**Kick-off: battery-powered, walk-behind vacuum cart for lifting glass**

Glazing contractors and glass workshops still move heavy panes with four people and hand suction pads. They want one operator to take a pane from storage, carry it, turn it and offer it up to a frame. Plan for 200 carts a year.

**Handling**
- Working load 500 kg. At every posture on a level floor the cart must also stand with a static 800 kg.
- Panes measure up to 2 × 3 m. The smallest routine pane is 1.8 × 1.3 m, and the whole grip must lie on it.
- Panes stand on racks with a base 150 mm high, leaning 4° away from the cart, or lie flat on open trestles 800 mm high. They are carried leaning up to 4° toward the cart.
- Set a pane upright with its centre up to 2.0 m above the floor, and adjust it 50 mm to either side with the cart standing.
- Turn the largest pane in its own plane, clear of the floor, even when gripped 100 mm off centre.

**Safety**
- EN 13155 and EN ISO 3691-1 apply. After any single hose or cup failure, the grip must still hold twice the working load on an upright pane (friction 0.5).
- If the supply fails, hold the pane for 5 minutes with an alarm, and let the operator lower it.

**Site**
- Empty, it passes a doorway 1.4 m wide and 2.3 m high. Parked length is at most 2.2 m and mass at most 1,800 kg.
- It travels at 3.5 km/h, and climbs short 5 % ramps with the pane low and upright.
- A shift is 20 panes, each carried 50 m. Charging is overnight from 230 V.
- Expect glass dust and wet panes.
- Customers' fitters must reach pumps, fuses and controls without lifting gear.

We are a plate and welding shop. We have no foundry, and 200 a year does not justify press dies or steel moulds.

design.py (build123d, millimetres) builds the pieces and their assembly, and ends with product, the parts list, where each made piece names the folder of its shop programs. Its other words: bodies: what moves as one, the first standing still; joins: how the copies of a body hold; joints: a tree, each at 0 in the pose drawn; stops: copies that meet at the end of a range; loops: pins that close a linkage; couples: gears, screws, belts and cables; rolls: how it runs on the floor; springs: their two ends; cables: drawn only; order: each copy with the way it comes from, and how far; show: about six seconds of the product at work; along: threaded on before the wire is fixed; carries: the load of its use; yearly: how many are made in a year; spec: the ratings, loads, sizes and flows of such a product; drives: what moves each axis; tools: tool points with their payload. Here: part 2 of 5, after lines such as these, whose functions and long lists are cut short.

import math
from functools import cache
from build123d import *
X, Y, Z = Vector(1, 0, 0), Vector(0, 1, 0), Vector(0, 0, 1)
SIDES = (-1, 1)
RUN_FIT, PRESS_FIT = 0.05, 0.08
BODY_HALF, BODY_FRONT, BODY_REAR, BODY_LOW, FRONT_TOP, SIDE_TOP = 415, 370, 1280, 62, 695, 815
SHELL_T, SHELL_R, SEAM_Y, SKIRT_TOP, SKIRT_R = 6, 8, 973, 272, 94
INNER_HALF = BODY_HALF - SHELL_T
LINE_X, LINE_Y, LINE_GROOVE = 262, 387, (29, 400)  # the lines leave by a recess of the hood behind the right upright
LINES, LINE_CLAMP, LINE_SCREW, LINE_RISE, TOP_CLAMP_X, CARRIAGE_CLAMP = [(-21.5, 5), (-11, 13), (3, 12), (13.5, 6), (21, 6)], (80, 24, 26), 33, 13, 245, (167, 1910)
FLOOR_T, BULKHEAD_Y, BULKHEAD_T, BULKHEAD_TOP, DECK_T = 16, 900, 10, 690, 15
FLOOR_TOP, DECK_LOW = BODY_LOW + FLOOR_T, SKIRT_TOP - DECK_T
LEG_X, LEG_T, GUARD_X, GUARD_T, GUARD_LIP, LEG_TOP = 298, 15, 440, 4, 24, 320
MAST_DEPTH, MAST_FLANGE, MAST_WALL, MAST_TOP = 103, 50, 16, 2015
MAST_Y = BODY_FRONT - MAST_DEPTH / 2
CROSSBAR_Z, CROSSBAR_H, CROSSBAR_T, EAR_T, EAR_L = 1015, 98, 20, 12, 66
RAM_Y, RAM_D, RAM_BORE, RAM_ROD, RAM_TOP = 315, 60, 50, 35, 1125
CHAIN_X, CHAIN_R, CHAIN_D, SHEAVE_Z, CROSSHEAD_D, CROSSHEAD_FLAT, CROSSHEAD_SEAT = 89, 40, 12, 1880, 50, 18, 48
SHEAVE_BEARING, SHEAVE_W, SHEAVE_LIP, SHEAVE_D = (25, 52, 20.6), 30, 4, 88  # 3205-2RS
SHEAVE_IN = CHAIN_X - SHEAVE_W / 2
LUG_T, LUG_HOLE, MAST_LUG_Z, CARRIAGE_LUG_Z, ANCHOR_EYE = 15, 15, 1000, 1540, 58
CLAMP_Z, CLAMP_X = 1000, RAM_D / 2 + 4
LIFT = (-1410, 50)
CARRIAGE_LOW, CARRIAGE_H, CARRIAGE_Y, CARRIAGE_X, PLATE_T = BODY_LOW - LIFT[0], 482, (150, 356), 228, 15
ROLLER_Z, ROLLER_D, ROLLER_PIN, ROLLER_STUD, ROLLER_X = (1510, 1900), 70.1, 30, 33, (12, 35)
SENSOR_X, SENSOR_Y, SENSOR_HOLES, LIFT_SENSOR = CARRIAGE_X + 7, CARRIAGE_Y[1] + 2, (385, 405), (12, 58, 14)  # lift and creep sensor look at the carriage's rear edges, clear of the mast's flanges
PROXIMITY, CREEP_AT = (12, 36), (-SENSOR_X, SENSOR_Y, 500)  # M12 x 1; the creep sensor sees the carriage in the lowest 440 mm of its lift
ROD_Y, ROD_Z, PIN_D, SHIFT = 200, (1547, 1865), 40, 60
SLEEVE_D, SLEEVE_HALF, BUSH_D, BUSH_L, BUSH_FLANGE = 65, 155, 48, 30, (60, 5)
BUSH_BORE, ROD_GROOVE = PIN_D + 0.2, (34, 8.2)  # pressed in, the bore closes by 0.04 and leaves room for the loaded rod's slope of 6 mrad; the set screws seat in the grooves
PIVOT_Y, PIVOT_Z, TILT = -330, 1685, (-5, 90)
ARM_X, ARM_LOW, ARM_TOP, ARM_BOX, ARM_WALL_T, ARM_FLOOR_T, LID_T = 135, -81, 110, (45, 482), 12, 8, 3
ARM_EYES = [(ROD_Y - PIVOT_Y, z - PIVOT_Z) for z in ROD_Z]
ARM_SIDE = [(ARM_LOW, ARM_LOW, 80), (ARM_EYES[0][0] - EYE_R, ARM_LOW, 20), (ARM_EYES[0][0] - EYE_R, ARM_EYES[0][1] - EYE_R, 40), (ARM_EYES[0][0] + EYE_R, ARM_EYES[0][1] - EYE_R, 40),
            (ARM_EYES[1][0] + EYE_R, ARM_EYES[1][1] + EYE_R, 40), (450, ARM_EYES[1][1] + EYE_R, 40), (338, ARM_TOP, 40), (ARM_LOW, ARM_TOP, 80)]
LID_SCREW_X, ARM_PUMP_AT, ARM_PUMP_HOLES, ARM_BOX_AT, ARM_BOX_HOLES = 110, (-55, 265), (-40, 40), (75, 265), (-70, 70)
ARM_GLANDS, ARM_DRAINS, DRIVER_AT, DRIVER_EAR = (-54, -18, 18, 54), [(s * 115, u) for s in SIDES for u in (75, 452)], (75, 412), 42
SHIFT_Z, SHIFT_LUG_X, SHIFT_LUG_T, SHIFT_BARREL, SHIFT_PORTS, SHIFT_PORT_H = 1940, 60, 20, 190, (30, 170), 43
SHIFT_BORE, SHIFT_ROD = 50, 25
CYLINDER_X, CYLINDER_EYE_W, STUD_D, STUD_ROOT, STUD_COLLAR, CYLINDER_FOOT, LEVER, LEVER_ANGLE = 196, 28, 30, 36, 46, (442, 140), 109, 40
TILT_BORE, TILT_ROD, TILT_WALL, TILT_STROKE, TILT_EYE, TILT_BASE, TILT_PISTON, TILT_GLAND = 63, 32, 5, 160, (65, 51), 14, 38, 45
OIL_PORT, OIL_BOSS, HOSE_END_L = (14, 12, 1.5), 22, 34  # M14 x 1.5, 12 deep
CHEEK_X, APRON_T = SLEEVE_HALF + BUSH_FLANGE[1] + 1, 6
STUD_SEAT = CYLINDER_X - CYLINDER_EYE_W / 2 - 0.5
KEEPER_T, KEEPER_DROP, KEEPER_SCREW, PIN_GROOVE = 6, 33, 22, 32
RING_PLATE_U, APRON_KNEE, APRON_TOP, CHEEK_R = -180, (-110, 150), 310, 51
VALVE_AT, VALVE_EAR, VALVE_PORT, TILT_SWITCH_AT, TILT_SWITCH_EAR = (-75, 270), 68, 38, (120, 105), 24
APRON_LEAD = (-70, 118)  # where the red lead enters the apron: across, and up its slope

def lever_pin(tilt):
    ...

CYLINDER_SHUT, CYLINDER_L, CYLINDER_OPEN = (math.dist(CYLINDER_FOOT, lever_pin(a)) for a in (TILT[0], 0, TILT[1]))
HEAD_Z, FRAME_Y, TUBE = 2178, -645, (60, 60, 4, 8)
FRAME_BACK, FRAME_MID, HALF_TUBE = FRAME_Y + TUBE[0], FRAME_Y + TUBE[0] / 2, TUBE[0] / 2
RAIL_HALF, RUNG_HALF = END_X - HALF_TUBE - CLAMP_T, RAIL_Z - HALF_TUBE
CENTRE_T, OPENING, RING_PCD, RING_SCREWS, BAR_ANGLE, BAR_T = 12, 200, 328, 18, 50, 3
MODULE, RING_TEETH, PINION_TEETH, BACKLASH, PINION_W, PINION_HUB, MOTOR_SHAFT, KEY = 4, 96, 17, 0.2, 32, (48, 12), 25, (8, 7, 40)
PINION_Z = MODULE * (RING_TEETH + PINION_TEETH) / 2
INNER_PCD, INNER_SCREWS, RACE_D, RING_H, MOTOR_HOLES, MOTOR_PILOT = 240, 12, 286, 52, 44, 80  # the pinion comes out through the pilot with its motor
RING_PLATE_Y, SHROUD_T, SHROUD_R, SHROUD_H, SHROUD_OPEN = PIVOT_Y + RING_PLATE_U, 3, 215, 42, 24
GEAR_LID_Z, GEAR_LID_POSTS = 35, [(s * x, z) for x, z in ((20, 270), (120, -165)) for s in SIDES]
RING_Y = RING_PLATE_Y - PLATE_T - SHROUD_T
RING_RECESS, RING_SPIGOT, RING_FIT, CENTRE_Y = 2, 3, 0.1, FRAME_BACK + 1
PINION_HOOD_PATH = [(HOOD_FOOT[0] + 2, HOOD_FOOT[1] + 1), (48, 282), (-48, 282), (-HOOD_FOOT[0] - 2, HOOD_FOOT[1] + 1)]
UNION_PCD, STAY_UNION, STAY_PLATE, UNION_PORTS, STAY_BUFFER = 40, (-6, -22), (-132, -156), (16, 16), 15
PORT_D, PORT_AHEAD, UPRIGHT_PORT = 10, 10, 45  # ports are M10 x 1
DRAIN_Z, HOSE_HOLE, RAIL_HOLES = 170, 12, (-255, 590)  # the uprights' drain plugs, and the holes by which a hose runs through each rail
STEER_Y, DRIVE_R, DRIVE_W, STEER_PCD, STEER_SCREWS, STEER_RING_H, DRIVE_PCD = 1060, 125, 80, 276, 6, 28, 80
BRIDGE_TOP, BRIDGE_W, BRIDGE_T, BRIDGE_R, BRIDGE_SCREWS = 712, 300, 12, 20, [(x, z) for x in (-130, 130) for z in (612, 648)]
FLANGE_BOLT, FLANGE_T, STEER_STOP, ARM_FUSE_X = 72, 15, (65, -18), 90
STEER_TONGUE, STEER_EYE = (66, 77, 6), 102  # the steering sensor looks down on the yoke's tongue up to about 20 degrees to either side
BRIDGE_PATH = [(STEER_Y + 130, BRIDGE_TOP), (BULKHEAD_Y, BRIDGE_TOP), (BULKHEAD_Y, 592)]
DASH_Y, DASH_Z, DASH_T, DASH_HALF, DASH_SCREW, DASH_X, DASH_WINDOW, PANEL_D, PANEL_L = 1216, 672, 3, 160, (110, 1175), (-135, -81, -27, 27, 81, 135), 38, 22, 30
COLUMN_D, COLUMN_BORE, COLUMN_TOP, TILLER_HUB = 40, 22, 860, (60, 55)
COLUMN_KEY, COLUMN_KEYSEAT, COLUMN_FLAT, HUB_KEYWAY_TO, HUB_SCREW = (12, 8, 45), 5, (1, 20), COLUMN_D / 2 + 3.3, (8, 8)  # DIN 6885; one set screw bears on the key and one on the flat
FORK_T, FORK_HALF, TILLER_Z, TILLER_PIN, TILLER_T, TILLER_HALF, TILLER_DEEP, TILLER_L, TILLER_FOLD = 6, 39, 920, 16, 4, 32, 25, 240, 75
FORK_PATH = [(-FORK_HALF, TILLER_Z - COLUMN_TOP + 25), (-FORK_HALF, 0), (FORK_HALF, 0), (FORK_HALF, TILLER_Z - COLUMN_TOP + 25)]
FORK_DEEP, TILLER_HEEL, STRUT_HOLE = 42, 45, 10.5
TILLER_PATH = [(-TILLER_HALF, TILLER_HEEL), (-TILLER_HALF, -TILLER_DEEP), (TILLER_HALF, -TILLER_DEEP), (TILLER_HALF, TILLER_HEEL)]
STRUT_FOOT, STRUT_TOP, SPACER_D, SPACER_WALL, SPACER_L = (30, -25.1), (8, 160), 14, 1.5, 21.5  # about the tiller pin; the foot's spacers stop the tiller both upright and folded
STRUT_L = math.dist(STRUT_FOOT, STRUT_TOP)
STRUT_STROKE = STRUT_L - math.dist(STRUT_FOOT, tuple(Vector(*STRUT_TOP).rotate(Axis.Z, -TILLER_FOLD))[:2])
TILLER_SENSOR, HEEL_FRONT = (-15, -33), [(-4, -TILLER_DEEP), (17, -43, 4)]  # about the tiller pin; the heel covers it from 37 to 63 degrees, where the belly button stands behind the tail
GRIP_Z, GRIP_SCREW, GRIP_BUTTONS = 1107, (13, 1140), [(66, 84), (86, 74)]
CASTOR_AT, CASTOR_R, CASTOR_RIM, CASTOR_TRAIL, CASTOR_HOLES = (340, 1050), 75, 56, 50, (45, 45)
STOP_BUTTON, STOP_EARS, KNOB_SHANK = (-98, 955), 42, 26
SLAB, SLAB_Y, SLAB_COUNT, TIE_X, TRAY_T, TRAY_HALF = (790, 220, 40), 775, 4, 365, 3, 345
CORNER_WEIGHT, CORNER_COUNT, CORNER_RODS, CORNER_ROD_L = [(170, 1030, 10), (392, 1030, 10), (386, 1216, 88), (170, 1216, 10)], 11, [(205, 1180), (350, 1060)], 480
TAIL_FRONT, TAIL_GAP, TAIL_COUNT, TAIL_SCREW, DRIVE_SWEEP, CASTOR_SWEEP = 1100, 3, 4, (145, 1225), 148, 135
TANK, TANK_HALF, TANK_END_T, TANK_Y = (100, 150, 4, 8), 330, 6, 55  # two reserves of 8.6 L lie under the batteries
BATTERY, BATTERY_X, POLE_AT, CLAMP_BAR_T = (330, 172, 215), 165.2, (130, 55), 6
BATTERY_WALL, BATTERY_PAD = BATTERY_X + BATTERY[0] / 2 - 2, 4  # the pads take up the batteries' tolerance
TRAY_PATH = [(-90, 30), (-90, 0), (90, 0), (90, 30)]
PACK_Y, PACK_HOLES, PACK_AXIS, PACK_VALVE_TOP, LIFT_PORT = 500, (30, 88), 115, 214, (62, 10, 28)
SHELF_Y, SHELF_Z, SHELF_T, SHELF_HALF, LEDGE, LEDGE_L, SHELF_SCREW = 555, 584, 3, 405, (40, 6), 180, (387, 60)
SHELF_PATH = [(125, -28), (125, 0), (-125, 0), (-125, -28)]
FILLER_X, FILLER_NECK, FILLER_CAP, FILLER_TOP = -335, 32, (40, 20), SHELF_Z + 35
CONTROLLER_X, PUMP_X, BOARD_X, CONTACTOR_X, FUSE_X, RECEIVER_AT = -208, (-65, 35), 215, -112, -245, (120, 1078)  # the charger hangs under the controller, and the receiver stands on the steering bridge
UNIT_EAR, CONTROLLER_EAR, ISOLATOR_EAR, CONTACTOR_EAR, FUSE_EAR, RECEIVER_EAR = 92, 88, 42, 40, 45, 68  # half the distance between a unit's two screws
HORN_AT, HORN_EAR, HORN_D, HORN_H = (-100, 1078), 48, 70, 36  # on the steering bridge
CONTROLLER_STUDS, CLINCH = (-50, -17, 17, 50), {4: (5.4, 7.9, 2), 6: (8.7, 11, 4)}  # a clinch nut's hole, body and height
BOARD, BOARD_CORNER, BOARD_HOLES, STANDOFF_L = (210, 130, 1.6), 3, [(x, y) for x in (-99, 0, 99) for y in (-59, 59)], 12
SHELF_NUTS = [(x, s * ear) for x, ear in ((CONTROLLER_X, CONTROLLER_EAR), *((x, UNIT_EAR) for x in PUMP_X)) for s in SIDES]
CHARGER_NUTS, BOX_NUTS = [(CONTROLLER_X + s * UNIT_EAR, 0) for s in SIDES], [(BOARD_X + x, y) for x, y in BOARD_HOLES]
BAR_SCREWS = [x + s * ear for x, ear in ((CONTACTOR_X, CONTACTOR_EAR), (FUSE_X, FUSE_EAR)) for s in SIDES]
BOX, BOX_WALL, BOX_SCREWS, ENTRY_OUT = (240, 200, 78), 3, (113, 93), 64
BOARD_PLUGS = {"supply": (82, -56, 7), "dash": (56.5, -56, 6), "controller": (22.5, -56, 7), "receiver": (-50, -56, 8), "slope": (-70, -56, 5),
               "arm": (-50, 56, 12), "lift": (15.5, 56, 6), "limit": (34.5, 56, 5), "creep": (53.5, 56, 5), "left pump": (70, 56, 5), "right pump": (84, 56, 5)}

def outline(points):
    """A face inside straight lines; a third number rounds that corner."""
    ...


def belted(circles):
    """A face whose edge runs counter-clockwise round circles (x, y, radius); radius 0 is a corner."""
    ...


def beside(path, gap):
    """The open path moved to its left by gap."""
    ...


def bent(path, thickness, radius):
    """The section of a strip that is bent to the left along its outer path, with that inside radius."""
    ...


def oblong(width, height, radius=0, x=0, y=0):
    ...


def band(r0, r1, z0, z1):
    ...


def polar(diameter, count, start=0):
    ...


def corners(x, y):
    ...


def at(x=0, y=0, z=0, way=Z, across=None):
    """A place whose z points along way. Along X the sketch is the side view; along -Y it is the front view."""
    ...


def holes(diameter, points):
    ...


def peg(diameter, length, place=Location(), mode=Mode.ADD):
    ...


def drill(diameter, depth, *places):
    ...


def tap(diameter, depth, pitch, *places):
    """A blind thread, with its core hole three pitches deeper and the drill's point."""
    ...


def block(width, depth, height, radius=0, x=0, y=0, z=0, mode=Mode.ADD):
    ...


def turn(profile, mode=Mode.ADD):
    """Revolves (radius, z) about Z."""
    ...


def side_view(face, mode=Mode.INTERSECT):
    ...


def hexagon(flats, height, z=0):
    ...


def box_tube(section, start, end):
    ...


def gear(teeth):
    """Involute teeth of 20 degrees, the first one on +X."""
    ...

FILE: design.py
def make_steering_bridge():
    with BuildPart() as p:
        extrude(bent(BRIDGE_PATH, BRIDGE_T, BRIDGE_R), BRIDGE_W / 2, both=True)
        drill(11, BRIDGE_T, *[at(BULKHEAD_Y, z, x, X) for x, z in BRIDGE_SCREWS])
        drill(COLUMN_D + 8, BRIDGE_T, at(STEER_Y, BRIDGE_TOP, 0, -Y))
        drill(12, BRIDGE_T, *[at(STEER_Y + s * FLANGE_BOLT, BRIDGE_TOP, 0, -Y) for s in SIDES])
        drill(10, BRIDGE_T, *[at(STEER_Y + STEER_STOP[1], BRIDGE_TOP, s * STEER_STOP[0], -Y) for s in SIDES])
        drill(PROXIMITY[0], BRIDGE_T, at(STEER_Y - STEER_EYE, BRIDGE_TOP, 0, -Y))
        drill(6, BRIDGE_T, *[at(STOP_BUTTON[1], BRIDGE_TOP, x + s * ear, -Y) for x, ear in ((STOP_BUTTON[0], STOP_EARS), (ARM_FUSE_X, FUSE_EAR)) for s in SIDES])
        drill(6, BRIDGE_T, *[at(RECEIVER_AT[1] + s * RECEIVER_EAR, BRIDGE_TOP, RECEIVER_AT[0], -Y) for s in SIDES])
        drill(6, BRIDGE_T, *[at(HORN_AT[1] + s * HORN_EAR, BRIDGE_TOP, HORN_AT[0], -Y) for s in SIDES])
        drill(6, BRIDGE_T, *[at(DASH_SCREW[1], BRIDGE_TOP, s * DASH_SCREW[0], -Y) for s in SIDES])
    return p.part


def make_flange_bearing():  # UCFL208
    with BuildPart() as p:
        extrude(belted([(0, -FLANGE_BOLT, 16), (0, 0, 50), (0, FLANGE_BOLT, 16), (0, 0, 50)]), FLANGE_T)
        turn([(0, FLANGE_T), (48, FLANGE_T), (44, 36), (26, 36), (26, 51), (0, 51)])
        holes(COLUMN_D, [(0, 0)])
        holes(16, [(0, s * FLANGE_BOLT) for s in SIDES])
    return p.part


TILLER_HUB_INSIDE = [(COLUMN_D / 2 + 1, 0), (COLUMN_D / 2, 1), (COLUMN_D / 2, TILLER_HUB[1])]


def make_tiller_hub():
    with BuildPart() as p:
        turn([(TILLER_HUB[0] / 2, 0), (TILLER_HUB[0] / 2, TILLER_HUB[1]), *TILLER_HUB_INSIDE[::-1]])
        block(HUB_KEYWAY_TO, COLUMN_KEY[0], TILLER_HUB[1], x=HUB_KEYWAY_TO / 2, mode=Mode.SUBTRACT)
        drill(HUB_SCREW[0], TILLER_HUB[0], *[at(z=TILLER_HUB[1] / 2, way=way) for way in (X, Y)])
    return p.part


def make_tiller_fork():
    pin = TILLER_Z - COLUMN_TOP
    with BuildPart() as p:
        extrude(bent(FORK_PATH, FORK_T, 8), FORK_DEEP, both=True)
        side_view(belted([(0, -FORK_DEEP, 0), (42, -FORK_DEEP, 0), (pin, 0, 25), (42, FORK_DEEP, 0), (0, FORK_DEEP, 0)]))
        drill(TILLER_PIN, 2 * FORK_HALF, at(-FORK_HALF, pin, 0, X))
        drill(STRUT_HOLE, 2 * FORK_HALF, at(-FORK_HALF, pin + STRUT_FOOT[1], -STRUT_FOOT[0], X))
        drill(PROXIMITY[0], FORK_T, at(FORK_HALF, pin + TILLER_SENSOR[1], -TILLER_SENSOR[0], -X))
        drill(COLUMN_BORE, FORK_T, at(way=Y))
    return p.part


def make_lead_bush():
    with BuildPart() as p:
        turn([(7, -FORK_T), (COLUMN_BORE / 2 + 0.3, -FORK_T), (COLUMN_BORE / 2 + 0.3, 0), (13, 0), (13, 1.5), (7, 1.5, 1)])
    return p.part


def make_proximity_sensor():  # it looks along -z
    with BuildPart() as p:
        peg(*PROXIMITY)
    return p.part


def make_sensor_nut():
    with BuildPart() as p:
        hexagon(17, 4)
        holes(PROXIMITY[0], [(0, 0)])
    return p.part


def make_tiller_arm():
    way = Vector(*STRUT_FOOT).normalized()
    heel = [tuple(way * reach + way.cross(Z) * (SPACER_D / 2 + 0.03))[:2] for reach in (TILLER_HEEL, 26)]
    with BuildPart() as p:
        extrude(Pos(0, 0, -TILLER_HEEL) * bent(TILLER_PATH, TILLER_T, TILLER_T), TILLER_L + TILLER_HEEL)
        side_view(outline([(-TILLER_DEEP, -TILLER_DEEP), *HEEL_FRONT, (*heel[0], 2), (*heel[1], 4), (TILLER_DEEP, -8, 5), (TILLER_DEEP, TILLER_L), (-TILLER_DEEP, TILLER_L)]))
        for diameter, (y, z) in ((TILLER_PIN, (0, 0)), (STRUT_HOLE, STRUT_TOP)):
            drill(diameter, 2 * TILLER_HALF, at(-TILLER_HALF, y, z, X))
        drill(6.6, TILLER_T, *[at(s * GRIP_SCREW[0], -TILLER_DEEP, GRIP_SCREW[1] - TILLER_Z, Y) for s in SIDES])
    return p.part


TILLER_CLIP = (15.2, 1.1)  # DIN 471 groove
TILLER_CLIP_X, TILLER_PIN_END = FORK_HALF + 0.1, FORK_HALF + 4


def make_tiller_pin():
    radius, end = (TILLER_PIN - RUN_FIT) / 2, TILLER_PIN_END
    with BuildPart() as p:
        turn([(0, -end), (radius - 0.5, -end), (radius, 0.5 - end), (radius, end - 0.5), (radius - 0.5, end), (0, end)])
        for z in (-TILLER_CLIP_X - TILLER_CLIP[1], TILLER_CLIP_X):
            turn(band(TILLER_CLIP[0] / 2, radius, z, z + TILLER_CLIP[1]), Mode.SUBTRACT)
    return p.part


def make_strut_spacer():
    with BuildPart() as p:
        turn(band(SPACER_D / 2 - SPACER_WALL, SPACER_D / 2, 0, SPACER_L))
    return p.part


def eye(outer, bore, width, z=0):
    peg(outer, width, at(-width / 2, 0, z, X))
    drill(bore, width + 60, at(-width / 2 - 30, 0, z, X))


def make_strut_rod():  # its lower eye is the origin
    with BuildPart() as p:
        turn([(0, 0), (3, 0), (3, 110), (7.45, 110), (7.45, 118), (0, 118)])
        eye(18, 10.1, 21.6)
    return p.part


def make_strut_tube():
    with BuildPart() as p:
        turn([(3.05, 92), (9, 92), (9, STRUT_L - 12), (4, STRUT_L - 5), (0, STRUT_L - 5), (0, 118 + STRUT_STROKE), (7.5, 118 + STRUT_STROKE), (7.5, 110), (3.05, 110)])
        eye(18, 10.1, 11.6, STRUT_L)
    return p.part


def make_tiller_head():  # the origin is on its lower face
    with BuildPart() as p:
        extrude(Plane.XZ * outline([(-42, 0, 6), (42, 0, 6), (48, 110, 200), (42, 228), (-42, 228), (-48, 110, 200)]), 34, both=True)
        fillet([e for e in p.edges() if abs(e.center().Y) > 33 and e.center().Z < 227], 5)
        extrude(Plane.XZ * outline([(-40, 24), (40, 24), (110, 30, 60), (150, 62, 6), (95, 92, 40), (40, 104), (-40, 104), (-95, 92, 40), (-150, 62, 6), (-110, 30, 60)]), 14, both=True)
        extrude(Plane.XZ.offset(34) * oblong(60, 42, 6, y=199), -1, mode=Mode.SUBTRACT)
        block(2 * TILLER_HALF + 0.2, 2 * TILLER_DEEP + 0.2, TILLER_Z + TILLER_L - GRIP_Z, 0.2, y=0.1, mode=Mode.SUBTRACT)
        for s in SIDES:
            drill(6, 8, at(s * GRIP_SCREW[0], -TILLER_DEEP, GRIP_SCREW[1] - GRIP_Z, -Y))
            drill(15, 12, at(s * GRIP_SCREW[0], TILLER_DEEP, GRIP_SCREW[1] - GRIP_Z, Y))
        add([at(across=s * X) * make_tiller_grip() for s in SIDES], mode=Mode.SUBTRACT)
    return p.part


@cache
def make_tiller_grip():
    path = outline([(38, 8), (135, 16, 60), (195, 100, 35), (160, 146, 35), (38, 158)]).outer_wire().edges()
    path = Plane.XZ * Wire([e for e in path if e.center().X > 40])
    with BuildPart() as p:
        sweep(Face(Wire.make_circle(12, Plane(path @ 0, z_dir=path % 0))), path)
    return p.part


def make_belly_button():
    with BuildPart() as p:
        extrude(Plane.XZ * outline([(-42, 228), (42, 228), (40, 246, 12), (-40, 246, 12)]), 30, both=True)
    return p.part


def make_horn_button():
    with BuildPart() as p:
        extrude(Plane.XZ.offset(34) * oblong(64, 44, 8, y=150), 4)
    return p.part


def make_lift_button():
    with BuildPart() as p:
        block(14, 24, 3, 3)
    return p.part


def make_direction_wing():
    with BuildPart() as p:
        extrude(Plane.XZ * outline([(44.8, 174), (70, 176, 8), (96, 196, 6), (80, 218, 8), (43.3, 204)]), 16, both=True)
    return p.part


# ======== Counterweight, supply and units ========

def make_counterweight():
    with BuildPart() as p:
        block(*SLAB, 15)
        holes(18, [(s * TIE_X, 0) for s in SIDES])
    return p.part


def make_corner_weight():
    with BuildPart() as p:
        extrude(outline(CORNER_WEIGHT), SLAB[2])
        holes(18, CORNER_RODS)
    return p.part


def make_tail_weight():  # it clears the drive wheel and the castors as they swivel
    half, rear, corner = INNER_HALF - TAIL_GAP, BODY_REAR - SHELL_T - TAIL_GAP, SKIRT_R - TAIL_GAP
    with BuildPart() as p:
        extrude(outline([(-half, TAIL_FRONT), (half, TAIL_FRONT), (half, rear, corner), (-half, rear, corner)]), SLAB[2])
        holes(2 * DRIVE_SWEEP, [(0, STEER_Y)])
        holes(2 * CASTOR_SWEEP, [(s * CASTOR_AT[0], CASTOR_AT[1]) for s in SIDES])
        fillet([e for e in p.edges().filter_by(Axis.Z) if e.center().Y < rear - corner - 1], 4)
        holes(18, [(s * TAIL_SCREW[0], TAIL_SCREW[1]) for s in SIDES])
    return p.part


def make_battery_tray():
    with BuildPart() as p:
        extrude(bent(TRAY_PATH, TRAY_T, TRAY_T), TRAY_HALF, both=True)
    return p.part


def make_battery_stop():
    with BuildPart() as p:
        extrude(outline([(-50, 0), (50, 0), (50, 25, 5), (-50, 25, 5)]), CLAMP_BAR_T)
    return p.part


def make_battery_pad():  # as it is squeezed
    with BuildPart() as p:
        block(90, 20, BATTERY_PAD, y=12)
    return p.part


def make_battery_bar():
    with BuildPart() as p:
        block(SLAB[0], 50, CLAMP_BAR_T, 8)
        holes(17, [(s * TIE_X, 0) for s in SIDES])
        holes(6, [(x, 0) for x in (-ISOLATOR_EAR, ISOLATOR_EAR, *BAR_SCREWS)])
    return p.part


def make_battery():
    with BuildPart() as p:
        block(BATTERY[0] - 4, BATTERY[1] - 4, BATTERY[2] - 25, 8)
        block(*BATTERY[:2], 25, 8, z=BATTERY[2] - 25)
        for s in SIDES:
            peg(20, 14, at(s * POLE_AT[0], POLE_AT[1], BATTERY[2]))
    return p.part


def make_lift_power_pack():  # tank with its filler neck, manifold with its valves, motor and start solenoid
    with BuildPart() as p:
        block(100, 210, 6, 8)
        block(90, 110, PACK_AXIS + 55)
        extrude(Plane.YZ.offset(-45) * oblong(170, 170, 30, y=PACK_AXIS), -315)
        peg(130, 220, at(45, 0, PACK_AXIS, X))
        peg(48, 70, at(170, 82, PACK_AXIS, X))
        peg(36, PACK_VALVE_TOP)
        peg(FILLER_NECK, FILLER_TOP - FLOOR_TOP - PACK_AXIS, at(FILLER_X, 0, PACK_AXIS))
        peg(*FILLER_CAP, at(FILLER_X, 0, FILLER_TOP - FLOOR_TOP, -Z))
        peg(24, LIFT_PORT[0], at(0, *LIFT_PORT[1:], X))
        holes(11, corners(*PACK_HOLES))
    return p.part


def make_unit_shelf():
    with BuildPart() as p:
        extrude(bent(SHELF_PATH, SHELF_T, SHELF_T), SHELF_HALF, both=True)
        drill(6.6, SHELF_T, *[at(y, 0, x, -Y) for x, y in corners(*SHELF_SCREW)])
        for size, nuts in ((6, SHELF_NUTS + CHARGER_NUTS), (4, BOX_NUTS)):
            drill(CLINCH[size][0], SHELF_T, *[at(y, 0, x, -Y) for x, y in nuts])
        drill(FILLER_CAP[0] + 8, SHELF_T, at(PACK_Y - SHELF_Y, 0, FILLER_X, -Y))
    return p.part


def footed(width, ear):
    """A unit's foot, with a hole for an M6 screw at each end."""
    block(width, 2 * ear + 18, 4, 4)
    holes(6.6, [(0, s * ear) for s in SIDES])


def make_vacuum_pump():
    with BuildPart() as p:
        footed(80, UNIT_EAR)
        block(84, 56, 112, 10, y=45)
        peg(66, 100, at(0, 17, 45, -Y))
        peg(12, 16, at(0, 45, 112))
    return p.part


def make_vacuum_valve():  # non-return valve, grip valve, switch and gauge on one block; the gauge looks along +x
    with BuildPart() as p:
        footed(56, VALVE_EAR)
        block(60, 110, 45, 3)
        block(32, 40, 34, 3, z=45)
        peg(50, 22, at(30, 0, 28, X))
        drill(44, 1.5, at(52, 0, 28, -X))
        for s in SIDES:
            peg(14, 18, at(0, s * VALVE_PORT, 45))
    return p.part


def make_tilt_switch():
    with BuildPart() as p:
        footed(26, TILT_SWITCH_EAR)
        block(30, 32, 20, 3)
    return p.part


def make_battery_isolator():
    with BuildPart() as p:
        footed(46, ISOLATOR_EAR)
        block(46, 60, 48, 6)
        peg(32, 10, at(-23, 0, 27, -X))
        block(16, 8, 36, 2, x=-41, z=9)
        for s in SIDES:
            peg(14, 12, at(0, s * 12, 48))
    return p.part


def make_charger():
    with BuildPart() as p:
        footed(120, UNIT_EAR)
        block(130, 164, 72, 6)
        with Locations((0, -20, 72)), GridLocations(14, 1, 8, 1):
            Box(6, 100, 16, mode=Mode.SUBTRACT)
    return p.part


def make_traction_controller():
    with BuildPart() as p:
        footed(150, CONTROLLER_EAR)
        block(146, 156, 52, 10)
        for x in CONTROLLER_STUDS:
            peg(18, 12, at(x, 55, 52))
        block(84, 20, 14, 3, y=-50, z=52)
    return p.part


def make_main_contactor():
    with BuildPart() as p:
        footed(50, CONTACTOR_EAR)
        block(56, 58, 62, 8)
        for s in SIDES:
            peg(14, 14, at(s * 15, 0, 62))
    return p.part


def make_fuse_holder():
    with BuildPart() as p:
        footed(50, FUSE_EAR)
        block(48, 72, 30, 5)
        for s in SIDES:
            peg(14, 14, at(0, s * 24, 30))
    return p.part


def make_radio_receiver():
    with BuildPart() as p:
        footed(80, RECEIVER_EAR)
        block(96, 116, 44, 8)
        peg(9, 70, at(-48, 0, 25, -X))
    return p.part


def make_horn():
    with BuildPart() as p:
        footed(30, HORN_EAR)
        peg(HORN_D, HORN_H)
        drill(HORN_D - 12, 3, at(z=HORN_H, way=-Z))
    return p.part


def make_relay_board():
    with BuildPart() as p:
        block(*BOARD, BOARD_CORNER)
        holes(4.3, BOARD_HOLES)
    return p.part


def make_board_box():  # with a gland for each lead
    with BuildPart() as p:
        block(*BOX, 7)
        block(BOX[0] - 2 * BOX_WALL, BOX[1] - 2 * BOX_WALL, BOX[2], 7 - BOX_WALL, z=BOX_WALL, mode=Mode.SUBTRACT)
        for x, y in corners(*BOX_SCREWS):
            peg(11, BOX[2], at(x, y))
            drill(4, 12, at(x, y, BOX[2], -Z))
        for x, y, d in BOARD_PLUGS.values():
            entry = at(x, math.copysign(BOX[1] / 2 - BOX_WALL, y), ENTRY_OUT, Y * math.copysign(1, y))
            peg(d + 7, 16, entry)
            drill(d + 0.2, 16, entry)
        drill(4.5, BOX_WALL, *[at(x, y) for x, y in BOARD_HOLES])
    return p.part


def make_box_lid():
    with BuildPart() as p:
        block(*BOX[:2], 4, 7)
        holes(4.5, corners(*BOX_SCREWS))
    return p.part


STOP_STEM = 98


def make_stop_switch():
    with BuildPart() as p:
        footed(50, STOP_EARS)
        block(58, 62, 80, 8)
        peg(14, STOP_STEM)
        peg(8, STOP_STEM + 12)
    return p.part


def make_stop_knob():
    with BuildPart() as p:
        turn([(0, 13), (4, 13), (4, 0), (KNOB_SHANK / 2, 0), (KNOB_SHANK / 2, 47), (25, 51), (25, 61, 5), (0, 63)])
    return p.part


def make_tank_tube():
    with BuildPart() as p:
        box_tube(TANK, -TANK_HALF, TANK_HALF)
    return p.part


def make_tank_base():  # it ties both tanks together, and clamps the slabs; the origin is on the tie rod
    with BuildPart() as p:
        block(110, SLAB[1] - 4, TANK_END_T, 12, x=-27)
        holes(17, [(0, 0)])
    return p.part


def make_tank_lid():
    with BuildPart() as p:
        block(TANK[0], TANK[1], TANK_END_T, TANK[3])
        holes(PORT_D, [(0, 0)])
    return p.part


# ======== Lift ========

PISTON_TOP = RAM_TOP - BODY_LOW - 40 - LIFT[1] / 2
ROD_TOP = SHEAVE_Z - CROSSHEAD_FLAT - BODY_LOW


def make_ram_barrel():
    r, top = RAM_D / 2, RAM_TOP - BODY_LOW
    with BuildPart() as p:
        turn([(0, 22), (6, 22), (6, 0), (r, 0), (r, top - 62), (r + 4, top - 62), (r + 4, top, 2), (RAM_ROD / 2 + 0.05, top),
              (RAM_ROD / 2 + 0.05, top - 40), (RAM_BORE / 2, top - 40), (RAM_BORE / 2, 45), (0, 45)])
        peg(24, 40, at(18, 0, 24, X))
    return p.part


def make_ram_rod():
    with BuildPart() as p:
        turn([(0, PISTON_TOP - 40), (RAM_BORE / 2 - 0.05, PISTON_TOP - 40), (RAM_BORE / 2 - 0.05, PISTON_TOP), (RAM_ROD / 2, PISTON_TOP), (RAM_ROD / 2, ROD_TOP), (10, ROD_TOP), (10, ROD_TOP + 30), (0, ROD_TOP + 30)])
    return p.part


def make_ram_clamp():  # U-bolt M8
    reach = BODY_FRONT + CROSSBAR_T + 14 - RAM_Y
    with BuildPart() as p:
        with BuildLine() as path:
            Line((-CLAMP_X, reach), (-CLAMP_X, 0))
            ThreePointArc((-CLAMP_X, 0), (0, -CLAMP_X), (CLAMP_X, 0))
            Line((CLAMP_X, 0), (CLAMP_X, reach))
        sweep(Face(Wire.make_circle(4, Plane((-CLAMP_X, reach), z_dir=Y))), path.line)
    return p.part


BEARING_SEAT = SHEAVE_IN + SHEAVE_LIP
CROSSHEAD_PROFILE = [(CROSSHEAD_D / 2, SHEAVE_IN - 8), (16, SHEAVE_IN - 2), (16, BEARING_SEAT), (12.5, BEARING_SEAT), (12.5, SHEAVE_IN + SHEAVE_W - 1), (11.5, SHEAVE_IN + SHEAVE_W)]
SHAFT_CLIP, BORE_CLIP = (23.9, 1.3), (55, 2.15)  # DIN 471 and DIN 472 grooves
CLIP_X = BEARING_SEAT + SHEAVE_BEARING[2]


def make_crosshead():
    with BuildPart() as p:
        turn([(0, -CROSSHEAD_PROFILE[-1][1]), *((r, -z) for r, z in CROSSHEAD_PROFILE[::-1]), *CROSSHEAD_PROFILE, (0, CROSSHEAD_PROFILE[-1][1])])
        for s in SIDES:
            turn(band(SHAFT_CLIP[0] / 2, 13, s * CLIP_X, s * (CLIP_X + SHAFT_CLIP[1])), Mode.SUBTRACT)
        block(60, 20, CROSSHEAD_SEAT, y=-CROSSHEAD_FLAT - 10, z=-CROSSHEAD_SEAT / 2, mode=Mode.SUBTRACT)
        drill(20, CROSSHEAD_D, at(0, CROSSHEAD_D / 2, 0, -Y))
    return p.part


SHEAVE_SEAT = (SHEAVE_BEARING[1] - 0.015) / 2  # M7
SHEAVE_INSIDE = [(23, 0), (23, SHEAVE_LIP), (SHEAVE_SEAT, SHEAVE_LIP), (SHEAVE_SEAT, SHEAVE_W - 0.5), (SHEAVE_SEAT + 0.5, SHEAVE_W)]
SHEAVE_TREAD = 2 * CHAIN_R - CHAIN_D


def make_sheave():
    with BuildPart() as p:
        turn([(SHEAVE_D / 2, 0), (SHEAVE_D / 2, SHEAVE_W), *SHEAVE_INSIDE[::-1]])
        turn(band(SHEAVE_TREAD / 2, SHEAVE_D, SHEAVE_LIP, SHEAVE_W - SHEAVE_LIP), Mode.SUBTRACT)
        peg(BORE_CLIP[0], BORE_CLIP[1], at(z=CLIP_X - SHEAVE_IN), Mode.SUBTRACT)
    return p.part


def make_chain_anchor():  # three fingers, for the two pairs of inner plates of a leaf chain BL434
    with BuildPart() as p:
        peg(12, 85, at(z=-50))
        block(20, 18, 32, 3, z=35)
        for s in SIDES:
            block(4.4, 20, 20, x=s * 3.2, z=47, mode=Mode.SUBTRACT)
        peg(5, 24, at(-12, 0, ANCHOR_EYE, X))
    return p.part


def make_lift_sensor():
    with BuildPart() as p:
        block(*LIFT_SENSOR, 1, y=SENSOR_Y + LIFT_SENSOR[1] / 2)
        holes(5.5, [(0, y) for y in SENSOR_HOLES])
    return p.part


def make_line_clamp():
    with BuildPart() as p:
        block(*LINE_CLAMP, 4)
        holes(5.5, [(s * LINE_SCREW, 0) for s in SIDES])
        for x, d in LINES:
            drill(d + 0.2, LINE_CLAMP[1], at(x, -LINE_CLAMP[1] / 2, LINE_RISE, Y))
    return p.part


def make_line_grommet():
    with BuildPart() as p:
        extrude(outline([(-27, BODY_FRONT - LINE_Y), (27, BODY_FRONT - LINE_Y), (27, 11, 8), (-27, 11, 8)]), 35)
        for x, d in LINES:
            holes(d + 0.2, [(x, 0)])
    return p.part


def make_carriage_side():
    with BuildPart() as p:
        block(CARRIAGE_Y[1] - CARRIAGE_Y[0], CARRIAGE_H, PLATE_T, 5, x=sum(CARRIAGE_Y) / 2, y=CARRIAGE_H / 2)
        holes(PIN_D, [(ROD_Y, z - CARRIAGE_LOW) for z in ROD_Z])
        holes(ROLLER_PIN, [(MAST_Y, z - CARRIAGE_LOW) for z in ROLLER_Z])
        holes(5, [(CARRIAGE_CLAMP[0], CARRIAGE_CLAMP[1] - CARRIAGE_LOW + s * LINE_SCREW) for s in SIDES])
        block(17, 60, PLATE_T, 8, x=ROD_Y, y=SHIFT_Z - CARRIAGE_LOW + 21.5, mode=Mode.SUBTRACT)
        drill(8, ROD_Y - CARRIAGE_Y[0], *[at(CARRIAGE_Y[0], z - CARRIAGE_LOW, PLATE_T / 2, X) for z in ROD_Z])
    return p.part

def make_carriage_bar():
    with BuildPart() as p:
        block(2 * CARRIAGE_X, 90, PLATE_T)
    return p.part


def make_roller_pin():  # with the side-thrust roller in its end
    r, end = (ROLLER_PIN - RUN_FIT) / 2, LEG_X - MAST_WALL - CARRIAGE_X - PLATE_T - 0.2
    with BuildPart() as p:
        turn([(0, -ROLLER_STUD), (ROLLER_PIN / 2 - 1, -ROLLER_STUD), (ROLLER_PIN / 2, 1 - ROLLER_STUD), (ROLLER_PIN / 2, 3 - PLATE_T), (r, 3 - PLATE_T), (r, 0), (28, 0), (28, ROLLER_X[0] - 0.05), (22, ROLLER_X[0] - 0.05), (22, ROLLER_X[1] + 0.05), (26, ROLLER_X[1] + 0.05), (26, ROLLER_X[1] + 3), (0, ROLLER_X[1] + 3)])
        peg(26, 18, at(-9, 0, end - 13, X))
    return p.part


def make_roller_nut():
    with BuildPart() as p:
        hexagon(46, 15)
        holes(ROLLER_PIN, [(0, 0)])
    return p.part


def make_mast_roller():
    with BuildPart() as p:
        turn([(22.03, ROLLER_X[0]), (ROLLER_D / 2, ROLLER_X[0], 2), (ROLLER_D / 2, ROLLER_X[1], 2), (22.03, ROLLER_X[1])])
    return p.part


def pin_profile(start, end):
    r = (PIN_D - RUN_FIT) / 2
    return [(r - 1, start), (r, start + 1), (r, end - 1), (r - 1, end)]


ROD_GROOVES = [[s * (CARRIAGE_X + PLATE_T / 2) + t * ROD_GROOVE[1] / 2 for t in SIDES] for s in SIDES]


def make_cross_rod():
    half = CARRIAGE_X + PLATE_T
    with BuildPart() as p:
        turn([(0, -half), *pin_profile(-half, half), (0, half)])
        for groove in ROD_GROOVES:
            turn(band(ROD_GROOVE[0] / 2, PIN_D, *groove), Mode.SUBTRACT)
    return p.part


SHIFT_PISTON, SHIFT_THREAD = 18 + SHIFT, SHIFT_LUG_T + 21
SHIFT_BOSSES = [at(0, SHIFT_PORT_H, z, Y) for z in SHIFT_PORTS]


def oil_ports(places):
    """A tapped boss under each place."""
    for place in places:
        peg(OIL_BOSS, 17, place * at(way=-Z))
        drill(*OIL_PORT[:2], place * at(way=-Z))


def make_shift_barrel():  # the origin is on its rear shoulder
    bore, rod = SHIFT_BORE / 2, SHIFT_ROD / 2 + 0.05
    with BuildPart() as p:
        turn([(0, -36), (8, -36), (8, 0), (bore + 5, 0), (bore + 5, SHIFT_BARREL), (rod, SHIFT_BARREL), (rod, 2 * SHIFT + 40), (bore, 2 * SHIFT + 40), (bore, 18), (0, 18)])
        oil_ports(SHIFT_BOSSES)
    return p.part


def make_shift_rod():
    end, bore, rod = CARRIAGE_X + SHIFT_LUG_X, SHIFT_BORE / 2 - 0.05, SHIFT_ROD / 2
    with BuildPart() as p:
        turn([(0, SHIFT_PISTON), (bore, SHIFT_PISTON), (bore, SHIFT_PISTON + 22), (rod, SHIFT_PISTON + 22), (rod, end - 10), (16, end - 10), (16, end), (8, end), (8, end + SHIFT_THREAD), (0, end + SHIFT_THREAD)])
    return p.part


# ======== Arm ========

def make_arm_side():
    with BuildPart() as p:
        extrude(outline(ARM_SIDE), PLATE_T)
        holes(SLEEVE_D + 0.4, [(0, 0), *ARM_EYES])
        holes(STUD_ROOT + 0.3, [CYLINDER_FOOT])
    return p.part


def make_arm_floor():
    with BuildPart() as p:
        block(2 * ARM_X, ARM_BOX[1] - ARM_BOX[0], ARM_FLOOR_T, y=sum(ARM_BOX) / 2)
        holes(9, [(x, y + dy) for (x, y), pair in ((ARM_PUMP_AT, ARM_PUMP_HOLES), (ARM_BOX_AT, ARM_BOX_HOLES)) for dy in pair])
        holes(12, ARM_DRAINS)
        holes(6, [(DRIVER_AT[0] + s * DRIVER_EAR, DRIVER_AT[1]) for s in SIDES])
    return p.part


ARM_WALL_H = ARM_TOP - LID_T - ARM_LOW - ARM_FLOOR_T


def make_arm_wall():
    with BuildPart() as p:
        block(2 * ARM_X, ARM_WALL_H, ARM_WALL_T, y=ARM_WALL_H / 2)
        tap(6, 14, 1, *[at(s * LID_SCREW_X, ARM_WALL_H, ARM_WALL_T / 2, -Y) for s in SIDES])
    return p.part


def make_arm_lid():
    with BuildPart() as p:
        block(2 * ARM_X - 2, ARM_BOX[1] - ARM_BOX[0], LID_T, 4, y=sum(ARM_BOX) / 2)
        holes(6.6, [(s * LID_SCREW_X, y) for s in SIDES for y in (ARM_BOX[0] + ARM_WALL_T / 2, ARM_BOX[1] - ARM_WALL_T / 2)])
        block(76, 116, LID_T, 6, *ARM_PUMP_AT, mode=Mode.SUBTRACT)
        block(50, 154, LID_T, 6, *ARM_BOX_AT, mode=Mode.SUBTRACT)
    return p.part


ARM_INSIDE = ARM_TOP - ARM_LOW - ARM_FLOOR_T
ARM_PORTS = [(x, y) for y in (-40, 0, 40) for x in (-18, 18)]


def make_arm_power_pack():  # motor, valve block for tilt and shift, and tank
    with BuildPart() as p:
        block(100, 110, 130, 3)
        block(72, 112, ARM_INSIDE - 128, 4, z=130)
        peg(100, 130, at(0, -55, 66, -Y))
        peg(120, 135, at(0, 55, 66, Y))
        for x, y in ARM_PORTS:
            peg(16, 16, at(x, y, ARM_INSIDE + 2))
        drill(8, 16, *[at(0, y) for y in ARM_PUMP_HOLES])
    return p.part


def make_arm_switch_box():  # pump contactor, the rotation driver's relay and fuse, and terminals
    with BuildPart() as p:
        block(90, 200, 140, 8)
        block(46, 150, ARM_INSIDE - 138, 4, z=140)
        for y in ARM_GLANDS:
            peg(26, 20, at(0, y, ARM_INSIDE + 2))
        drill(8, 16, *[at(0, y) for y in ARM_BOX_HOLES])
    return p.part


def make_rotation_driver():
    with BuildPart() as p:
        footed(56, DRIVER_EAR)
        block(60, 68, 36, 4)
        for s in SIDES:
            peg(15, 10, at(0, s * 16, 36))
    return p.part


SLEEVE_CORE = 45
SLEEVE_INSIDE = [(SLEEVE_CORE / 2, SLEEVE_HALF - BUSH_L - 2), (BUSH_D / 2, SLEEVE_HALF - BUSH_L - 2), (BUSH_D / 2, SLEEVE_HALF - 1), (BUSH_D / 2 + 1, SLEEVE_HALF)]


def make_sleeve():  # the bush seats of all three sleeves are bored in line, after the arm is welded
    with BuildPart() as p:
        turn([(SLEEVE_D / 2, -SLEEVE_HALF), (SLEEVE_D / 2, SLEEVE_HALF), *SLEEVE_INSIDE[::-1], *((r, -z) for r, z in SLEEVE_INSIDE)])
        drill(6, SLEEVE_D / 2, at(way=-X))
    return p.part


def make_grease_nipple():  # DIN 71412 A
    with BuildPart() as p:
        hexagon(7, 3)
        turn([(0, -5.5), (3, -5.5), (3, 3), (2.2, 5), (3.5, 8, 1.5), (2, 10.5), (0, 10.5)])
    return p.part


BUSH_OUTSIDE = [((BUSH_D + PRESS_FIT) / 2 - 0.5, -BUSH_L), ((BUSH_D + PRESS_FIT) / 2, 1.5 - BUSH_L), ((BUSH_D + PRESS_FIT) / 2, 0), (BUSH_FLANGE[0] / 2, 0), (BUSH_FLANGE[0] / 2, BUSH_FLANGE[1])]
BUSH_INSIDE = [(BUSH_BORE / 2 + 0.5, -BUSH_L), (BUSH_BORE / 2, 0.5 - BUSH_L), (BUSH_BORE / 2, BUSH_FLANGE[1] - 0.5), (BUSH_BORE / 2 + 0.5, BUSH_FLANGE[1])]


def make_bush():
    with BuildPart() as p:
        turn(BUSH_OUTSIDE + BUSH_INSIDE[::-1])
    return p.part


def make_shift_lug():
    rise = SHIFT_Z - ROD_Z[1]
    with BuildPart() as p:
        extrude(outline([(-30, 18), (30, 18), (30, rise + 20, 5), (-30, rise + 20, 5)]), SHIFT_LUG_T)
        holes(SLEEVE_D, [(0, 0)])
        block(17, 60, SHIFT_LUG_T, 8, y=rise + 21.5, mode=Mode.SUBTRACT)
    return p.part


def stud_profile(plate_face):
    seat, r = STUD_SEAT - plate_face, (STUD_D - RUN_FIT) / 2
    end = seat + CYLINDER_EYE_W + 1
    return [(STUD_ROOT / 2 - 1, -PLATE_T), (STUD_ROOT / 2, 1 - PLATE_T), (STUD_ROOT / 2, 0), (STUD_COLLAR / 2, 0), (STUD_COLLAR / 2, seat), (r, seat), (r, end - 1), (r - 1, end)]


def stud(profile):
    turn([(0, profile[0][1]), *profile, (0, profile[-1][1])])
    tap(10, 20, 1.5, at(z=profile[-1][1], way=-Z))


def make_arm_stud():
    with BuildPart() as p:
        stud(stud_profile(ARM_X + PLATE_T))
    return p.part


def make_lever_stud():
    with BuildPart() as p:
        stud(stud_profile(CHEEK_X + PLATE_T))
    return p.part


TILT_FLOOR = TILT_EYE[1] + TILT_BASE
TILT_BARREL = TILT_FLOOR + TILT_PISTON + TILT_STROKE + TILT_GLAND
TILT_PORTS = [at(0, -height, z, -Y) for height, z in ((52, TILT_FLOOR + 8), (84, TILT_BARREL - 36))]
MOMENT_SWITCH = (0, -57, TILT_BARREL - 96)


def make_tilt_barrel():  # the origin is in its eye
    gland, bore, rod, (cap_port, rod_port) = TILT_BARREL - TILT_GLAND, TILT_BORE / 2, TILT_ROD / 2 + 0.05, (port.position.Z for port in TILT_PORTS)
    with BuildPart() as p:
        turn([(0, TILT_EYE[1]), (bore + TILT_WALL, TILT_EYE[1], 6), (bore + TILT_WALL, TILT_BARREL), (rod, TILT_BARREL), (rod, gland), (bore, gland), (bore, TILT_FLOOR), (0, TILT_FLOOR)])
        block(CYLINDER_EYE_W, 56, TILT_EYE[1])
        eye(TILT_EYE[0], STUD_D, CYLINDER_EYE_W)
        # The holding valve sits on the rod side's port, with its pilot pipe and the moment switch
        block(32, 36, 40, 3, y=-50, z=rod_port - 20)
        peg(6, rod_port - cap_port, at(0, -42, cap_port))
        peg(18, 40, at(*MOMENT_SWITCH))
        oil_ports(TILT_PORTS)
    return p.part


def make_tilt_rod():
    piston, bore, rod, neck = TILT_FLOOR + CYLINDER_L - CYLINDER_SHUT, TILT_BORE / 2 - 0.05, TILT_ROD / 2, CYLINDER_L - TILT_EYE[1]
    with BuildPart() as p:
        turn([(0, piston), (bore, piston), (bore, piston + TILT_PISTON), (rod, piston + TILT_PISTON), (rod, neck), (0, neck)])
        block(CYLINDER_EYE_W, 56, TILT_EYE[1], z=neck)
        eye(TILT_EYE[0], STUD_D, CYLINDER_EYE_W, CYLINDER_L)
    return p.part


def make_hose_end():
    with BuildPart() as p:
        hexagon(19, 9)
        turn([(0, -10), (OIL_PORT[0] / 2, -10), (OIL_PORT[0] / 2, 11), (8.5, 11), (8.5, HOSE_END_L, 1.5), (0, HOSE_END_L)])
        holes(5, [(0, 0)])
    return p.part


# ======== Tilt bracket and rotation ========

PIN_ENDS = (-CHEEK_X - PLATE_T - 2, CHEEK_X + PLATE_T + KEEPER_T + 8)
KEEPER_GROOVE = (CHEEK_X + PLATE_T - 0.1, CHEEK_X + PLATE_T + KEEPER_T + 0.3)


def make_tilt_pin():
    with BuildPart() as p:
        turn([(0, PIN_ENDS[0]), *pin_profile(*PIN_ENDS), (0, PIN_ENDS[1])])
        turn(band(PIN_GROOVE / 2, PIN_D, *KEEPER_GROOVE), Mode.SUBTRACT)
    return p.part


def make_keeper_plate():
    with BuildPart() as p:
        block(76, 32, KEEPER_T, 4, y=-PIN_GROOVE / 2 - 16.1)
        holes(9, [(s * KEEPER_SCREW, -KEEPER_DROP) for s in SIDES])
    return p.part


def make_tilt_cheek():
    with BuildPart() as p:
        extrude(belted([(APRON_KNEE[0], -CHEEK_R, 0), (0, 0, CHEEK_R), (*lever_pin(0), 32), (-85, 420, 0), (RING_PLATE_U + 12, 615, 0), (RING_PLATE_U, 615, 0), (RING_PLATE_U, APRON_TOP, 0), (*APRON_KNEE, 0)]), PLATE_T)
        holes(PIN_D, [(0, 0)])
        holes(STUD_ROOT + 0.3, [lever_pin(0)])
        holes(8, [(s * KEEPER_SCREW, -KEEPER_DROP) for s in SIDES])
        holes(6, [(VALVE_AT[0], VALVE_AT[1] + s * VALVE_EAR) for s in SIDES])
    return p.part


APRON_PATH = beside([(APRON_KNEE[0], -CHEEK_R), APRON_KNEE, (RING_PLATE_U, APRON_TOP)], -APRON_T)
APRON_SLOPE = (Vector(RING_PLATE_U, APRON_TOP) - Vector(*APRON_KNEE)).normalized()
APRON_HOLE = at(*Vector(*APRON_KNEE, APRON_LEAD[0]) + APRON_SLOPE * APRON_LEAD[1], Z.cross(APRON_SLOPE), Z)


def make_apron():
    with BuildPart() as p:
        extrude(bent(APRON_PATH, APRON_T, 8), CHEEK_X, both=True)
        drill(COLUMN_BORE, APRON_T, APRON_HOLE * Pos(0, 0, -APRON_T))
        drill(6, APRON_T, *[at(APRON_KNEE[0], TILT_SWITCH_AT[1], TILT_SWITCH_AT[0] + s * TILT_SWITCH_EAR, X) for s in SIDES])
    return p.part


def make_ring_plate():
    half, low = CHEEK_X + PLATE_T, PIVOT_Z + APRON_TOP - HEAD_Z - 8
    with BuildPart() as p:
        extrude(outline([(-half, low), (half, low), (half, 122), (78, 195, 20), (78, PINION_Z + 70, 10), (-78, PINION_Z + 70, 10), (-78, 195, 20), (-half, 122)]), PLATE_T)
        holes(OPENING, [(0, 0)])
        holes(13.5, polar(INNER_PCD, INNER_SCREWS, 15))
        holes(MOTOR_PILOT, [(0, PINION_Z)])
        holes(8, [(x, PINION_Z + z) for x, z in corners(MOTOR_HOLES, MOTOR_HOLES)])
        holes(6, [(0, z) for z in STAY_PLATE])
        holes(5, GEAR_LID_POSTS)
        drill(RACE_D, RING_RECESS, at(z=PLATE_T - RING_RECESS))
    return p.part


def make_shroud_plate():
    with BuildPart() as p:
        peg(2 * SHROUD_R, SHROUD_T)
        extrude(outline([(x, y, 6 * (y > SHROUD_R)) for x, y in PINION_HOOD_PATH] + [(0, 0)]), SHROUD_T)
        holes(RACE_D + 6, [(0, 0)])
        holes(MOTOR_PILOT, [(0, PINION_Z)])
        holes(5.5, GEAR_LID_POSTS)
    return p.part


def make_shroud_band():
    with BuildPart() as p:
        revolve(Plane.XZ * outline(band(SHROUD_R - SHROUD_T, SHROUD_R, 0, SHROUD_H)), Axis.Z, 360 - 2 * SHROUD_OPEN)
    return p.part


def make_pinion_hood():
    with BuildPart() as p:
        extrude(bent(PINION_HOOD_PATH, SHROUD_T, SHROUD_T), SHROUD_H)
    return p.part


RING_STEP, RING_FOOT, RING_R, GEAR_Z = RING_Y - CENTRE_Y - RING_H, -SHROUD_T - RING_RECESS, 183, 1


def make_gear_lid():  # it shuts ring and pinion in
    with BuildPart() as p:
        peg(2 * (SHROUD_R - SHROUD_T - 1), SHROUD_T)
        extrude(outline([(x, y, 3 * (y > SHROUD_R)) for x, y in beside(PINION_HOOD_PATH, SHROUD_T + 1)] + [(0, 0)]), SHROUD_T)
        holes(2 * (RING_R + 3), [(0, 0)])
        holes(32, [(0, PINION_Z)])
        holes(5.5, GEAR_LID_POSTS)
    return p.part


def make_slew_inner_ring():
    r, pilot = RACE_D / 2, (RACE_D - RING_FIT) / 2
    with BuildPart() as p:
        turn([(OPENING / 2, RING_FOOT), (pilot - 0.5, RING_FOOT), (pilot, RING_FOOT + 0.5), (pilot, 0), (r, 0), (r, 18), (r + 5, 18), (r + 5, 30), (r, 30), (r, RING_H), (OPENING / 2, RING_H)])
        drill(12, 30, *[at(x, y, RING_FOOT) for x, y in polar(INNER_PCD, INNER_SCREWS, 15)])
    return p.part


def make_slew_gear_ring():
    r, top = (RACE_D + RING_FIT) / 2, RING_STEP + RING_H
    with BuildPart() as p:
        extrude(Pos(0, 0, RING_STEP) * Rot(0, 0, 180 / RING_TEETH) * gear(RING_TEETH), GEAR_Z + PINION_W - RING_STEP)
        peg(2 * RING_R, RING_H, at(z=RING_STEP))
        turn([(0, 0), (r, 0), (r, 17.95), (r + 5, 17.95), (r + 5, 30.05), (r, 30.05), (r, top - 1), (r + 1, top), (0, top)], Mode.SUBTRACT)
        drill(16, 34, *[at(x, y, top, -Z) for x, y in polar(RING_PCD, RING_SCREWS, BAR_ANGLE)])
    return p.part


KEYWAY_TO = MOTOR_SHAFT / 2 + 3.3  # DIN 6885
PINION_TIP, PINION_LEAD = MODULE * (PINION_TEETH + 2) / 2, 2
PINION_HUB_PROFILE = [(PINION_HUB[0] / 2 - 1, -PINION_HUB[1]), (PINION_HUB[0] / 2, 1 - PINION_HUB[1]), (PINION_HUB[0] / 2, 0)]


def make_pinion():  # its hub gives the key its length: 160 MPa on the flank at the driver's limit
    hub = PINION_HUB[1]
    with BuildPart() as p:
        teeth = gear(PINION_TEETH)
        extrude(teeth.fillet_2d(1.9, teeth.vertices().sort_by_distance((0, 0, 0))[:2 * PINION_TEETH]), PINION_W)
        turn([(0, -hub), *PINION_HUB_PROFILE, (0, 0)])
        turn([(0, -hub), (MOTOR_SHAFT / 2 + 0.5, -hub), (MOTOR_SHAFT / 2, 0.5 - hub), (MOTOR_SHAFT / 2, PINION_W), (0, PINION_W)], Mode.SUBTRACT)
        block(KEYWAY_TO, KEY[0], hub + PINION_W, x=KEYWAY_TO / 2, z=-hub, mode=Mode.SUBTRACT)
        turn([(PINION_TIP + 1, PINION_W - PINION_LEAD - 1), (PINION_TIP + 1, PINION_W), (PINION_TIP - PINION_LEAD, PINION_W)], Mode.SUBTRACT)
    return p.part


PINION_SEAT = PLATE_T + SHROUD_T + GEAR_Z
SHAFT_SHOULDER, KEY_MIDDLE = PINION_SEAT - PINION_HUB[1], PINION_SEAT + (PINION_W - PINION_HUB[1]) / 2


def make_rotation_gearbox():  # the origin is on its flange
    with BuildPart() as p:
        turn([(17.53, 6), (MOTOR_PILOT / 2 - 1, 6), (MOTOR_PILOT / 2 - 0.03, 5), (MOTOR_PILOT / 2 - 0.03, 0), (41, 0), (41, -120), (34, -124), (34, -165), (0, -165), (0, -40.05), (22, -40.05), (22, -29.95), (17.53, -29.95)])
        block(110, 110, 10, 8, z=-10)
        drill(35.06, 12, at(z=-11))
        holes(9, corners(MOTOR_HOLES, MOTOR_HOLES))
    return p.part


def make_motor_flange():  # with the heads of its six screws
    with BuildPart() as p:
        turn([(0, -165), (49, -165), (51, -167), (51, -185), (0, -185)])
        for x, y in polar(85, 6):
            add(Pos(x, y, -165) * cap_screw(6, 10))
    return p.part


def make_rotation_motor():  # with brake and Hall sensor under the end cap
    with BuildPart() as p:
        turn([(0, -185), (49, -185), (49, -310), (51, -310), (51, -362, 8), (0, -362)])
        peg(26, 18, at(z=-380))
    return p.part


def make_rotation_shaft():
    end, r = PINION_SEAT + PINION_W, (MOTOR_SHAFT - 0.02) / 2
    with BuildPart() as p:
        turn([(0, -40), (21, -40), (21, -30), (17.5, -30), (17.5, SHAFT_SHOULDER), (r, SHAFT_SHOULDER), (r, end - 1), (r - 0.5, end - 0.5), (0, end - 0.5)])
        extrude(Plane.YZ.offset(MOTOR_SHAFT / 2 - 4) * oblong(KEY[0] - 0.04, KEY[2], 3.9, y=KEY_MIDDLE), 5, mode=Mode.SUBTRACT)  # P9
        drill(8, 20, at(z=end, way=-Z))
    return p.part


UNION_L = RING_PLATE_Y + STAY_BUFFER - CENTRE_Y + CENTRE_T


def make_union_rotor():  # the origin is behind the yellow bar; z runs to the rear
    with BuildPart() as p:
        turn([(0, 0), (28, 0), (28, 32), (15, 32), (15, 58), (20, 58), (20, 66), (0, 66)])
        peg(13, 80, at(-40, 0, 19, X))
        drill(5, 10, *[at(x, y) for x, y in polar(UNION_PCD, 4, -BAR_ANGLE)])
    return p.part


def make_union_stator():
    with BuildPart() as p:
        turn([(15.03, 32.5), (32, 32.5), (32, UNION_L), (0, UNION_L), (0, 66.05), (20.5, 66.05), (20.5, 57.95), (15.03, 57.95)])
        for s in SIDES:
            peg(14, 16, at(s * UNION_PORTS[0], -UNION_PORTS[1], UNION_L))
        drill(5, 9, *[at(0, -z, UNION_L, -Z) for z in STAY_UNION])
    return p.part


def make_union_stay():  # a torque arm on two rubber buffers, so that the union follows its rotor
    with BuildPart() as p:
        extrude(belted([(0, STAY_PLATE[1], 14), (0, STAY_UNION[0], 11)]), BAR_T)
        holes(5.5, [(0, z) for z in STAY_UNION])
        holes(6.6, [(0, z) for z in STAY_PLATE])
    return p.part


def make_stay_buffer():
    with BuildPart() as p:
        peg(15, STAY_BUFFER)
        peg(6, 10, at(way=-Z))
        drill(6, 6, at(z=STAY_BUFFER, way=-Z))
    return p.part


# ======== Cup frame; tubes lie along z, with their front toward -y ========

def make_frame_rail():  # its back looks toward +x; it holds no vacuum, and only sheathes a hose
    with BuildPart() as p:
        box_tube(TUBE, -RAIL_HALF, RAIL_HALF)
        drill(HOSE_HOLE, TUBE[2], *[at(HALF_TUBE, 0, z, -X) for z in RAIL_HOLES])
    return p.part


def make_frame_upright():  # its inner face looks toward -x; it is a manifold of 1 L, flooded with epoxy primer after welding, with a drain at each end
    with BuildPart() as p:
        box_tube(TUBE, -RUNG_HALF, RUNG_HALF)
        drill(PORT_D, TUBE[2], *[at(-HALF_TUBE, -PORT_AHEAD, z, X) for z in (-UPRIGHT_PORT, 0, UPRIGHT_PORT)], at(HALF_TUBE, way=-X), *[at(0, HALF_TUBE, s * DRAIN_Z, -Y) for s in SIDES])
    return p.part


def make_frame_rung():
    with BuildPart() as p:
        box_tube(TUBE, -RUNG_HALF, RUNG_HALF)
        drill(HOSE_HOLE, TUBE[0], at(-HALF_TUBE, way=X))
    return p.part


def make_frame_grommet():
    with BuildPart() as p:
        turn([(3.05, -TUBE[2]), (HOSE_HOLE / 2 + 0.5, -TUBE[2]), (HOSE_HOLE / 2 + 0.5, 0), (8, 0), (8, 1.5, 1), (3.05, 1.5)])
    return p.part
